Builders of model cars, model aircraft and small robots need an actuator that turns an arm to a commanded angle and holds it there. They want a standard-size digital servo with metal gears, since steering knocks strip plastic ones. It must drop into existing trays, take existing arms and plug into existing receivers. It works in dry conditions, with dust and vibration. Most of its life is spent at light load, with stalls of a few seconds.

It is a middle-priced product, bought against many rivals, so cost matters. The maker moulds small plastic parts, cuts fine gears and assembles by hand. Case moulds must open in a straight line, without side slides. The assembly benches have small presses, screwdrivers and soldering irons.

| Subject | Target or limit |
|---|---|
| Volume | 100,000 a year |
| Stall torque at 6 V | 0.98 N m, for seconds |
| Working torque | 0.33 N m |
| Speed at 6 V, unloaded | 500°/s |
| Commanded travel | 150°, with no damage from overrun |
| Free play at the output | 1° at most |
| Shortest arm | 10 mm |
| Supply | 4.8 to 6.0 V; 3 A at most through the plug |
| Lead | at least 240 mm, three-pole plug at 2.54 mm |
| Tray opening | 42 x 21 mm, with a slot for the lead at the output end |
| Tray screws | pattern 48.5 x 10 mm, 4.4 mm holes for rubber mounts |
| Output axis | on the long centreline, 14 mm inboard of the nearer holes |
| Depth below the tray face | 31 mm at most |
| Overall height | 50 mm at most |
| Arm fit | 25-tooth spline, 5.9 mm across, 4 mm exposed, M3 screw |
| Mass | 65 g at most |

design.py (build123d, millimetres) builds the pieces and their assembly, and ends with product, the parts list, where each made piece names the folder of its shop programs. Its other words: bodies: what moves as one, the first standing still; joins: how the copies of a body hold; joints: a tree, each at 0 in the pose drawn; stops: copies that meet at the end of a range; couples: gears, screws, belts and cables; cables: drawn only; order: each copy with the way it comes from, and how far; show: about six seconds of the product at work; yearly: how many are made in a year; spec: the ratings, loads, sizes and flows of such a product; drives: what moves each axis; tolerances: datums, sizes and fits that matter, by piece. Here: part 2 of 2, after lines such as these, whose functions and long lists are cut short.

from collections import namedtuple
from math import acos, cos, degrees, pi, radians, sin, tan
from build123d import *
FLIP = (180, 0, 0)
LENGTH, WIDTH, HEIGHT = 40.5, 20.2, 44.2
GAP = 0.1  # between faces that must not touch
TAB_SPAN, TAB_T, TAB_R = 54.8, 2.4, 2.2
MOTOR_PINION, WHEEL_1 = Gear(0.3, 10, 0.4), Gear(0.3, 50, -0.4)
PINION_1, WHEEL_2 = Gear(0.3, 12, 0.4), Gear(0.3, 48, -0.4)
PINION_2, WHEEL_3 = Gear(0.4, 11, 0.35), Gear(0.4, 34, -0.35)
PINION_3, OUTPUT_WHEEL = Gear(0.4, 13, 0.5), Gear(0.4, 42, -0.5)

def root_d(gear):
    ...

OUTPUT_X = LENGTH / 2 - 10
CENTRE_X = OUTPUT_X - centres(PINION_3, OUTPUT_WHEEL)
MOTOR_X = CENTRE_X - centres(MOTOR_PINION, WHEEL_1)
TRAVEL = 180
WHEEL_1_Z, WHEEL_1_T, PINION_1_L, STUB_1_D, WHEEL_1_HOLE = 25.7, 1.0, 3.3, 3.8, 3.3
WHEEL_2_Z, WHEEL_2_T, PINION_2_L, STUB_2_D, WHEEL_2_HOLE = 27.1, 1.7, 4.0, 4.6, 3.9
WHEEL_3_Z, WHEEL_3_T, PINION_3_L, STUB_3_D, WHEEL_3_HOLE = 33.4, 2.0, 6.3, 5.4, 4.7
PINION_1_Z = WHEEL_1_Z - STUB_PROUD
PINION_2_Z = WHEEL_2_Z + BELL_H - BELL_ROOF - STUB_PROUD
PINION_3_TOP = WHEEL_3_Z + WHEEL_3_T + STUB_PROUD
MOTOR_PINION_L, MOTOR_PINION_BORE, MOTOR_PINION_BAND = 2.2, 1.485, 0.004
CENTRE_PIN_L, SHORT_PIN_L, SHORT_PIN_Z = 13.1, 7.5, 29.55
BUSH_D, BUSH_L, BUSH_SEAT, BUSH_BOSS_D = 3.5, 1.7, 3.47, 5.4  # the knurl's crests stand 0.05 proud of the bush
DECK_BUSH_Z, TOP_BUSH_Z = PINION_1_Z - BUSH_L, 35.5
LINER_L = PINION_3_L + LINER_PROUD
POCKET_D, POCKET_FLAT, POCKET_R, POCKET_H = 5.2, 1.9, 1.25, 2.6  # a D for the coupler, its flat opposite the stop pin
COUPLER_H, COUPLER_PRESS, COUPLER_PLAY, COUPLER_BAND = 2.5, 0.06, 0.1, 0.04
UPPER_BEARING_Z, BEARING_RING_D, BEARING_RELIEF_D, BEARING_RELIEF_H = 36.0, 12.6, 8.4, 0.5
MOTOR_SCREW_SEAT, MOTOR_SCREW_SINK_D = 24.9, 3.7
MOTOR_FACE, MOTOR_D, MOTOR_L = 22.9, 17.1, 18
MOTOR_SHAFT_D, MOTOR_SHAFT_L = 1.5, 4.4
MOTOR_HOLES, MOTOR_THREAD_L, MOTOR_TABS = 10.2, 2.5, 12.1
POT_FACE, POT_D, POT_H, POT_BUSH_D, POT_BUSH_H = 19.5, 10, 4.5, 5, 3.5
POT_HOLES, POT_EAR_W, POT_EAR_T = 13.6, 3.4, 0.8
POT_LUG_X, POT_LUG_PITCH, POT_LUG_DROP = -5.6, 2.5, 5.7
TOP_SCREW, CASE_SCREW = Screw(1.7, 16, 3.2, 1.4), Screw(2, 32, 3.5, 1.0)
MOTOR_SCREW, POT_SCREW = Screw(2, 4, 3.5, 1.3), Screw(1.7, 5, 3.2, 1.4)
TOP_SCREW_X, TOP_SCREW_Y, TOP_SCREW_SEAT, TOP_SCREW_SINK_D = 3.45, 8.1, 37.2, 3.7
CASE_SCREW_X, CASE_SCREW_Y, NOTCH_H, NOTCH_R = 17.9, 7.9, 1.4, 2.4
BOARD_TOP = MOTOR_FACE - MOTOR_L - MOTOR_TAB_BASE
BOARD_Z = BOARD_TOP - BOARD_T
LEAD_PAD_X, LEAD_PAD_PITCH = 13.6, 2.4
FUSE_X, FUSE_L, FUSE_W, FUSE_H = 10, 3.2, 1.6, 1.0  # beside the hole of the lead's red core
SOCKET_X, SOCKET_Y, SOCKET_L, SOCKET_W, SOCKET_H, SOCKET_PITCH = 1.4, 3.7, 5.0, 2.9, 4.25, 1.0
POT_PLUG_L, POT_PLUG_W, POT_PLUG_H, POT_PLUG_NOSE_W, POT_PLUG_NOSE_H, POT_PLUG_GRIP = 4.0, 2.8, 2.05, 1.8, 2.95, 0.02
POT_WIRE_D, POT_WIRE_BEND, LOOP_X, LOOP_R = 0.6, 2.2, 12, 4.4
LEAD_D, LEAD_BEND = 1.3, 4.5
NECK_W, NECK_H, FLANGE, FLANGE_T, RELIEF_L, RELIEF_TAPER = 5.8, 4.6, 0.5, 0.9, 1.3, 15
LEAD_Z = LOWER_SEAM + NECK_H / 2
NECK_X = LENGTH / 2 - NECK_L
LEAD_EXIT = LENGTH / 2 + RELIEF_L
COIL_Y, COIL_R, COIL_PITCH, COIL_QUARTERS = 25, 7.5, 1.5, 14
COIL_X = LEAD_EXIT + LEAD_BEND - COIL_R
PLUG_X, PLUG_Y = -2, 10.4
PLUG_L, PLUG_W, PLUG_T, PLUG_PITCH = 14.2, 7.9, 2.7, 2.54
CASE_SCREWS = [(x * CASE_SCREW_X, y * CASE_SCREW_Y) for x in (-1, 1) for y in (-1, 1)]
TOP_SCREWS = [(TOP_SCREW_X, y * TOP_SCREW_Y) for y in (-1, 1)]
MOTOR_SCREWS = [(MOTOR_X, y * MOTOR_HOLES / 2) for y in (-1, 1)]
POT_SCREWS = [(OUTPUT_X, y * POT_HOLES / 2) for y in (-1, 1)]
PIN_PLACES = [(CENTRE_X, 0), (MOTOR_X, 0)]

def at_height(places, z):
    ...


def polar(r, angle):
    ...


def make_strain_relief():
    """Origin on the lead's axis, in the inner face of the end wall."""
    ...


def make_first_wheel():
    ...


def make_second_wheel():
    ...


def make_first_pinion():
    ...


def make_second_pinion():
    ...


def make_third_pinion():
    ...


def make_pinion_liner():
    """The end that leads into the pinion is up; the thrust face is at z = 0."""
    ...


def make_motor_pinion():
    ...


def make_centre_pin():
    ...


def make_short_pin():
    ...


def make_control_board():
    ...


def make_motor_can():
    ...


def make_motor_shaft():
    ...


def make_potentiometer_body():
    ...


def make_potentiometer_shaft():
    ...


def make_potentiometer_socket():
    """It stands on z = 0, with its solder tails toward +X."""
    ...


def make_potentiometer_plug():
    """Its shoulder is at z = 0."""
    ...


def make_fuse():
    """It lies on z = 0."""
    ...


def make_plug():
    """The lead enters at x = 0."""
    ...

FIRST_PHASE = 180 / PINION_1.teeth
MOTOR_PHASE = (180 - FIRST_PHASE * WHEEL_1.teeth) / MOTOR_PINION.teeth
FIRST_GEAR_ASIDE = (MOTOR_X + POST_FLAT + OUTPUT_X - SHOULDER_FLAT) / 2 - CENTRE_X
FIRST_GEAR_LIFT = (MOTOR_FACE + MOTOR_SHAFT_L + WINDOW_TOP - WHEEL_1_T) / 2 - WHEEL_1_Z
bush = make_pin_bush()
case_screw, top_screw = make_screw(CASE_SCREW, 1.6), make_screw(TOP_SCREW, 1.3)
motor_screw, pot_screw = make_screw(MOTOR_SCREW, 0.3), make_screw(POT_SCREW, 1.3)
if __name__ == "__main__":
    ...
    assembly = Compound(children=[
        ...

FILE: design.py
        Location((CENTRE_X, 0, PINION_3_TOP), (0, 180, 0)) * make_third_pinion(),  # Third pinion-1
        Location((CENTRE_X, 0, PINION_3_TOP - LINER_L)) * make_pinion_liner(),  # Pinion liner-1
        Location((MOTOR_X, 0, WHEEL_2_Z), (0, 0, 180)) * make_second_wheel(),  # Second wheel-1
        Location((MOTOR_X, 0, PINION_2_Z), (0, 0, 180)) * make_second_pinion(),  # Second pinion-1
        Location((CENTRE_X, 0, WHEEL_1_Z), (0, 0, FIRST_PHASE)) * make_first_wheel(),  # First wheel-1
        Location((CENTRE_X, 0, PINION_1_Z), (0, 0, FIRST_PHASE)) * make_first_pinion(),  # First pinion-1
        Location((CENTRE_X, 0, DECK_BUSH_Z)) * make_centre_pin(),  # Centre pin-1
        Location((MOTOR_X, 0, SHORT_PIN_Z)) * make_short_pin(),  # Short pin-1
        Location((CENTRE_X, 0, DECK_BUSH_Z + BUSH_L), FLIP) * bush,  # Pin bush-1
        *[Location(place) * bush for place in at_height(PIN_PLACES, TOP_BUSH_Z)],  # Pin bush
        Location((MOTOR_X, 0, MOTOR_FACE)) * make_motor_can(),  # Motor can-1
        Location((MOTOR_X, 0, MOTOR_FACE)) * make_motor_shaft(),  # Motor shaft-1
        Location((MOTOR_X, 0, MOTOR_FACE + MOTOR_SHAFT_L - MOTOR_PINION_L), (0, 0, MOTOR_PHASE)) * make_motor_pinion(),  # Motor pinion-1
        Location((OUTPUT_X, 0, POT_FACE)) * make_potentiometer_body(),  # Potentiometer body-1
        Location((OUTPUT_X, 0, POT_FACE)) * make_potentiometer_shaft(),  # Potentiometer shaft-1
        Location((0, 0, BOARD_Z)) * make_control_board(),  # Control board-1
        Location((SOCKET_X, SOCKET_Y, BOARD_TOP)) * make_potentiometer_socket(),  # Potentiometer socket-1
        Location((SOCKET_X, SOCKET_Y, BOARD_TOP + SOCKET_H)) * make_potentiometer_plug(),  # Potentiometer plug-1
        Location((FUSE_X, 0, BOARD_TOP)) * make_fuse(),  # Fuse-1
        Location((NECK_X, 0, LEAD_Z)) * make_strain_relief(),  # Strain relief-1
        Location((PLUG_X, PLUG_Y, PLUG_W / 2), (-90, 0, 180)) * make_plug(),  # Plug-1
        *[Location(place, FLIP) * case_screw for place in at_height(CASE_SCREWS, NOTCH_H)],  # Case screw
        *[Location(place, (0, 0, 20)) * top_screw for place in at_height(TOP_SCREWS, TOP_SCREW_SEAT)],  # Top screw
        *[Location(place) * motor_screw for place in at_height(MOTOR_SCREWS, MOTOR_SCREW_SEAT)],  # Motor screw
        *[Location(place, FLIP) * pot_screw for place in at_height(POT_SCREWS, POT_FACE - POT_EAR_T)],  # Potentiometer screw
    ])

MOTOR = "brushed DC motor 17.1 x 18, 6 V, 19000 rpm, 1.9 ohm, 8 mN m at stall"
POTENTIOMETER = "servo potentiometer 10 mm, 5k linear, 220 deg, 3 mm D shaft, with 35 mm wires"
MR106, MR95 = "ball bearing MR106 6 x 10 x 2.5", "ball bearing MR95 5 x 9 x 2.5"
CASE = {"material": "PA6-GF30", "finish": "#2b2c2e plastic"}
BRASS = {"material": "brass C360", "finish": "brass"}
BRONZE = {"material": "phosphor bronze", "finish": "bronze"}
TOUGH_STEEL = {"material": "alloy steel 42CrMo4", "finish": "steel"}  # 30 HRC, for the pinions that drive brass
# The last two meshes are case hardened on both sides: 1300 and 1350 MPa on the flanks at stall and 780 at rated load,
# where the case bears 2000 without denting and 1300 without pitting.
HARD_STEEL = {"material": "case-hardening steel 16MnCr5", "finish": "steel"}
OUTPUT_STEEL = {**HARD_STEEL, "finish": "nickel"}
PIN_STEEL = {"material": "bearing steel 100Cr6", "finish": "steel"}
GREASE = "synthetic PTFE gear grease, NLGI 2, safe on plastics"  # 0.3 g in all; friction 0.1


def hinge(name, body, x, z):
    return {"name": name, "type": "hinge", "on": "case", "moves": body, "at": [x, 0, z], "axis": [0, 0, 1]}


def mesh(follows, drive, pinion, wheel, between):
    return {"follows": follows, "drive": drive, "ratio": -wheel.teeth / pinion.teeth, "between": between}


def shank(screw, pitch):
    return [{"male": True, "d": screw.d, "pitch": pitch, "from": [0, 0, 0], "to": [0, 0, -screw.length]}]


def put(*copies, way=1, travel=15):
    return {"put": list(copies), "from": [0, 0, way], "travel": travel}


def greased(step, where):
    return {**step, "grease": f"{GREASE}: {where}"}


def copies(name, count):
    return [f"{name}-{n + 1}" for n in range(count)]


def lead_core(n, colour):
    """One core of the flat lead: from its hole in the board through the strain relief, then on edge round the coil to the plug."""
    way = [([LEAD_PAD_X, n * LEAD_PAD_PITCH, BOARD_TOP], [0.3, 0, 1]),
           ([NECK_X - FLANGE_T, n * LEAD_D, LEAD_Z], [1, 0, 0]),
           ([LEAD_EXIT, n * LEAD_D, LEAD_Z], [1, 0, 0]),
           ([LEAD_EXIT + LEAD_BEND, LEAD_BEND + LEAD_D * (1 + n) / 2, LEAD_Z + n * LEAD_D], [0, 1, 0])]
    for quarter in range(COIL_QUARTERS + 1):
        angle, z = quarter * pi / 2, max(1.5 * LEAD_D, LEAD_Z - 1.5 * LEAD_D * quarter)
        x, y = polar(COIL_R + COIL_PITCH * quarter / 4, angle)
        way.append(([COIL_X + x, COIL_Y + y, z + n * LEAD_D], [*polar(1, angle + pi / 2), -0.14 if quarter in (1, 2) else 0]))
    way.append(([PLUG_X - 1.5, PLUG_Y + PLUG_T / 2, PLUG_W / 2 + n * PLUG_PITCH], [-1, 0, 0]))
    return {"d": LEAD_D, "finish": f"{colour} plastic", "through": [["case", at, heading] for at, heading in way]}


def pot_wire(n, colour):
    """One wire from its lug round a loop under the potentiometer to the plug; it lets the board be held 25 mm off the case."""
    plug_top, r, plug_y = BOARD_TOP + SOCKET_H + POT_PLUG_H, LOOP_R - n * SOCKET_PITCH, SOCKET_Y - n * SOCKET_PITCH
    lug_z, loop_z = POT_FACE - POT_LUG_DROP + POT_WIRE_D, plug_top + POT_WIRE_BEND
    way = [([OUTPUT_X + POT_LUG_X, n * POT_LUG_PITCH, lug_z], [1, 0, 0]),
           ([LOOP_X, -r, loop_z], [1, 0, 0]),
           ([LOOP_X + r, 0, loop_z], [0, 1, 0]),
           ([LOOP_X, r, loop_z], [-1, 0, 0]),
           ([SOCKET_X + POT_WIRE_BEND, plug_y, loop_z], [-1, 0, 0]),
           ([SOCKET_X, plug_y, plug_top], [0, 0, -1])]
    return {"d": POT_WIRE_D, "finish": f"{colour} plastic", "through": [["case", at, heading] for at, heading in way]}


product = {
    "name": "Standard digital metal-gear servo",
    "yearly": 100000,
    "pieces": {
        "Top case": {"folder": "top_case", **CASE},
        "Middle case": {"folder": "middle_case", **CASE},
        "Bottom cover": {"folder": "bottom_cover", **CASE},
        "Label": {"folder": "label", "material": "PET", "finish": "black plastic"},
        "Strain relief": {"folder": "strain_relief", "material": "rubber NBR", "finish": "black rubber"},
        "Output gear": {"folder": "output_gear", **OUTPUT_STEEL},
        "Coupler": {"folder": "coupler", "material": "acetal (POM)", "finish": "white plastic"},
        "First wheel": {"folder": "first_wheel", **BRASS},
        "Second wheel": {"folder": "second_wheel", **BRASS},
        "Third wheel": {"folder": "third_wheel", **HARD_STEEL},
        "First pinion": {"folder": "first_pinion", **TOUGH_STEEL},
        "Second pinion": {"folder": "second_pinion", **HARD_STEEL},
        "Third pinion": {"folder": "third_pinion", **HARD_STEEL},
        "Pinion liner": {"folder": "pinion_liner", **BRONZE},
        "Motor pinion": {"folder": "motor_pinion", **TOUGH_STEEL},
        "Centre pin": {"folder": "centre_pin", **PIN_STEEL},
        "Short pin": {"folder": "short_pin", **PIN_STEEL},
        "Pin bush": {"folder": "pin_bush", **BRASS},
        "Control board": {"folder": "control_board", "material": "FR4", "finish": "green plastic"},
        "Motor can": {"bought": MOTOR, "material": "steel", "finish": "zinc steel", "grams": 16.5,
                      "threads": [{"male": False, "d": MOTOR_SCREW.d, "pitch": 0.4, "from": [0, y, 0], "to": [0, y, -MOTOR_THREAD_L]} for _, y in MOTOR_SCREWS]},
        "Motor shaft": {"bought": MOTOR, "material": "steel", "finish": "steel", "grams": 0.3},
        "Potentiometer body": {"bought": POTENTIOMETER, "material": "PBT-GF30", "finish": "#1f5fa8 plastic", "grams": 1.0},
        "Potentiometer shaft": {"bought": POTENTIOMETER, "material": "brass", "finish": "nickel", "grams": 0.8},
        "Potentiometer socket": {"bought": "JST BM03B-SRSS-TB keyed board socket, 3 poles at 1.0, 1 A", "material": "PA6", "finish": "#e8e0cc plastic", "grams": 0.1},
        "Potentiometer plug": {"bought": "JST SHR-03V-S-B keyed plug with crimp contacts, 3 poles at 1.0, 1 A", "material": "PBT-GF30", "finish": "white plastic", "grams": 0.05},
        "Fuse": {"bought": "slow chip fuse 1206, 1.5 A, 32 V DC, 0.12 ohm at most", "material": "FR4", "finish": "white plastic", "grams": 0.02},
        "Upper bearing inner ring": {"bought": MR106, "material": "bearing steel", "finish": "steel", "grams": 0.2},
        "Upper bearing outer ring": {"bought": MR106, "material": "bearing steel", "finish": "steel", "grams": 0.4},
        "Lower bearing inner ring": {"bought": MR95, "material": "bearing steel", "finish": "steel", "grams": 0.18},
        "Lower bearing outer ring": {"bought": MR95, "material": "bearing steel", "finish": "steel", "grams": 0.36},
        "Stop pin": {"bought": "slotted spring pin ISO 8752 2 x 6, heavy duty, 2.82 kN", "material": "spring steel", "finish": "oiled spring steel", "grams": 0.09},
        "Case screw": {"bought": "low pan head tapping screw 2x32", "material": "steel", "finish": "blackened steel", "threads": shank(CASE_SCREW, -0.63)},
        "Top screw": {"bought": "TAPPING 1.7x16", "finish": "blackened steel"},
        "Potentiometer screw": {"bought": "TAPPING 1.7x5"},
        "Motor screw": {"bought": "JIS B1111 pan head screw M2x4 with locking patch", "material": "steel", "finish": "zinc steel", "threads": shank(MOTOR_SCREW, 0.4)},
        "Plug": {"bought": "servo plug on its 265 mm supply lead, 3 poles at 2.54, 6 V DC 3 A", "material": "PA6", "finish": "black plastic", "grams": 0.6},
    },
    # The motor's torque passes by the grip of its pinion alone, and any play of the coupler is play in the feedback.
    "tolerances": {
        "Motor pinion": {"datums": [[MOTOR_PINION_BORE / 2, 0, MOTOR_PINION_L / 2], [root_d(MOTOR_PINION) / 2 - GAP, 0, 0]],
                         "features": [{"at": [0, 0, MOTOR_PINION_L / 2], "size": [-MOTOR_PINION_BAND, MOTOR_PINION_BAND]}]},
        "Coupler": {"features": [{"at": [(POCKET_D + COUPLER_PRESS) / 2, 0, COUPLER_H / 2], "size": [-COUPLER_BAND, COUPLER_BAND]}]},
    },
    "bodies": {
        "case": ["Middle case-1"],
        # The two bearing rings are push fits that the shaft carries round by friction
        "output shaft": ["Output gear-1", "Stop pin-1", "Coupler-1", "Potentiometer shaft-1", "Upper bearing inner ring-1", "Lower bearing outer ring-1"],
        "third gear": ["Third wheel-1", "Third pinion-1", "Pinion liner-1"],
        "second gear": ["Second wheel-1", "Second pinion-1"],
        "first gear": ["First wheel-1", "First pinion-1"],
        "rotor": ["Motor shaft-1", "Motor pinion-1"],
    },
    "joins": [
        ["First pinion-1", "First wheel-1", "press"],
        ["Second pinion-1", "Second wheel-1", "press"],
        ["Third pinion-1", "Third wheel-1", "press"],
        ["Pinion liner-1", "Third pinion-1", "press"],
        ["Motor pinion-1", "Motor shaft-1", "press"],
        ["Stop pin-1", "Output gear-1", "press"],
        ["Coupler-1", "Output gear-1", "press"],
        ["Coupler-1", "Potentiometer shaft-1", "press"],
        ["Lower bearing inner ring-1", "Middle case-1", "press"],
        ["Upper bearing outer ring-1", "Top case-1", "press"],
        ["Pin bush-1", "Middle case-1", "press"],
        ["Pin bush-2", "Top case-1", "press"],
        ["Pin bush-3", "Top case-1", "press"],
        ["Short pin-1", "Middle case-1", "press"],
        ["Control board-1", "Motor can-1", "solder"],
        ["Potentiometer socket-1", "Control board-1", "solder"],
        ["Fuse-1", "Control board-1", "solder"],
        ["Potentiometer plug-1", "Potentiometer socket-1", "press"],
        ["Label-1", "Top case-1", "glue"],
    ],
    "joints": [
        {**hinge("output", "output shaft", OUTPUT_X, UPPER_BEARING_Z), "range": [-TRAVEL / 2, TRAVEL / 2]},  # stop to stop; the pulse commands 150 of it
        hinge("third gear", "third gear", CENTRE_X, WHEEL_3_Z),
        hinge("second gear", "second gear", MOTOR_X, PINION_2_Z),
        hinge("first gear", "first gear", CENTRE_X, WHEEL_1_Z),
        hinge("rotor", "rotor", MOTOR_X, MOTOR_FACE),
    ],
    "stops": [{"joint": "output", "at": end * TRAVEL / 2, "between": ["Stop pin-1", "Top case-1"]} for end in (-1, 1)],
    "couples": [
        mesh("third gear", "output", PINION_3, OUTPUT_WHEEL, ["Third pinion-1", "Output gear-1"]),
        mesh("second gear", "third gear", PINION_2, WHEEL_3, ["Second pinion-1", "Third wheel-1"]),
        mesh("first gear", "second gear", PINION_1, WHEEL_2, ["First pinion-1", "Second wheel-1"]),
        mesh("rotor", "first gear", MOTOR_PINION, WHEEL_1, ["Motor pinion-1", "First wheel-1"]),
    ],
    # Stall: 7 mN m x 199.7 x 0.7 efficiency of the greased train, for seconds only. The working load is a third of it:
    # 0.9 A while it moves, and 0.46 A (0.4 W, 25 K in the winding) while it holds, as the train's friction then helps.
    "drives": [{"joint": "output", "by": ["Motor can-1", "Motor shaft-1"], "rated": 0.33, "peak": 0.98, "speed": 500, "brake": False}],
    # VBAT: 4.8 to 6 V, 2.8 A at stall, from the plug through the red and brown cores (22 AWG) to J1, the slow fuse F1 and the bridge Q1 to Q4 (4 A).
    # Lead, plug, fuse and bridge have 0.25 ohm at most between them.
    # 3V3: 10 mA from the regulator U2, for the microcontroller U1 and the potentiometer's track.
    # Motor: driven by the bridge (forward, reverse, brake, coast); its two tabs are soldered through the board at M1.
    # Reversal: U1 brakes the motor first and adds reverse voltage only as the speed falls, so that it draws no more than a stall.
    # Potentiometer: three wires (30 AWG) and a keyed plug to J2, its wiper to U1's converter. Command pulse: the yellow core, through R5 to U1.
    # Overload: U1 cuts the drive to a quarter after 2 s of stall, and folds it back while the thermistor R8 at the motor reads over 70 C.
    # It has no holding brake or stop circuit of its own: cutting the supply stops it.
    "cables": [lead_core(-1, "#5b3a22"), lead_core(0, "#c8261e"), lead_core(1, "#e8b410"),
               pot_wire(-1, "black"), pot_wire(0, "white"), pot_wire(1, "#c8261e")],
    "order": [
        put("Middle case-1"),
        put("Pin bush-1"),
        put("Short pin-1"),
        put("Potentiometer body-1", "Potentiometer shaft-1", way=-1, travel=30),
        put(*copies("Potentiometer screw", 2), way=-1, travel=22),
        {"group": "motor", "steps": [put("Motor can-1", "Motor shaft-1"), put("Motor pinion-1")]},
        put("@motor", way=-1, travel=25),
        put(*copies("Motor screw", 2)),
        # Strain relief, board and plug come as one loom, threaded, bonded and soldered beforehand
        put("Strain relief-1", way=-1),
        # The potentiometer is plugged in with the board held beside the case; the motor's tabs are soldered once it lies on its ribs.
        {"group": "board", "steps": [put("Control board-1"), put("Fuse-1"), put("Potentiometer socket-1"), put("Potentiometer plug-1")]},
        put("@board", way=-1),
        put("Plug-1"),
        {"group": "first gear", "steps": [put("First wheel-1"), put("First pinion-1")]},
        greased({"put": ["@first gear"], "path": [[0, 0, FIRST_GEAR_LIFT], [FIRST_GEAR_ASIDE, 0, 0], [0, 0, 10]]}, "teeth, bore and end faces"),
        greased(put("Centre pin-1"), "its whole length"),
        {"group": "second gear", "steps": [put("Second wheel-1"), put("Second pinion-1")]},
        greased(put("@second gear"), "teeth, bore, end faces and the short pin"),
        # The lower bearing is pressed on by its inner ring; it then guides the output gear, stop pin toward +x, onto the potentiometer's flat.
        put("Lower bearing inner ring-1", "Lower bearing outer ring-1"),
        {"group": "output shaft", "steps": [put("Output gear-1"), put("Stop pin-1"), put("Coupler-1", way=-1)]},
        greased(put("@output shaft"), "teeth"),
        {"group": "third gear", "steps": [put("Third pinion-1"), put("Third wheel-1"), put("Pinion liner-1", way=-1)]},
        greased(put("@third gear"), "teeth, bore and end faces"),
        {"group": "top case", "steps": [put("Top case-1"), put("Pin bush-2", "Pin bush-3", way=-1), put("Upper bearing inner ring-1", "Upper bearing outer ring-1", way=-1)]},
        put("@top case", travel=20),
        put("Bottom cover-1", way=-1),
        put(*copies("Case screw", 4), way=-1, travel=36),
        put(*copies("Top screw", 2), travel=22),
        put("Label-1"),
    ],
    "show": [
        {"move": {"output": 75}, "seconds": 1.2},
        {"move": {"output": -75}, "seconds": 2},
        {"move": {"output": 45}, "seconds": 1.4},
        {"move": {"output": -30}, "seconds": 0.9},
        {"move": {"output": 0}, "seconds": 0.6},
    ],
    "spec": {"size": [TAB_SPAN, None, HEIGHT], "grams": 55.6, "mates": [["Output gear-1", "M3"]], "volts": 6, "watts": 16.8, "loads": [{"joint": "output", "newton_metres": 0.98}]},
}
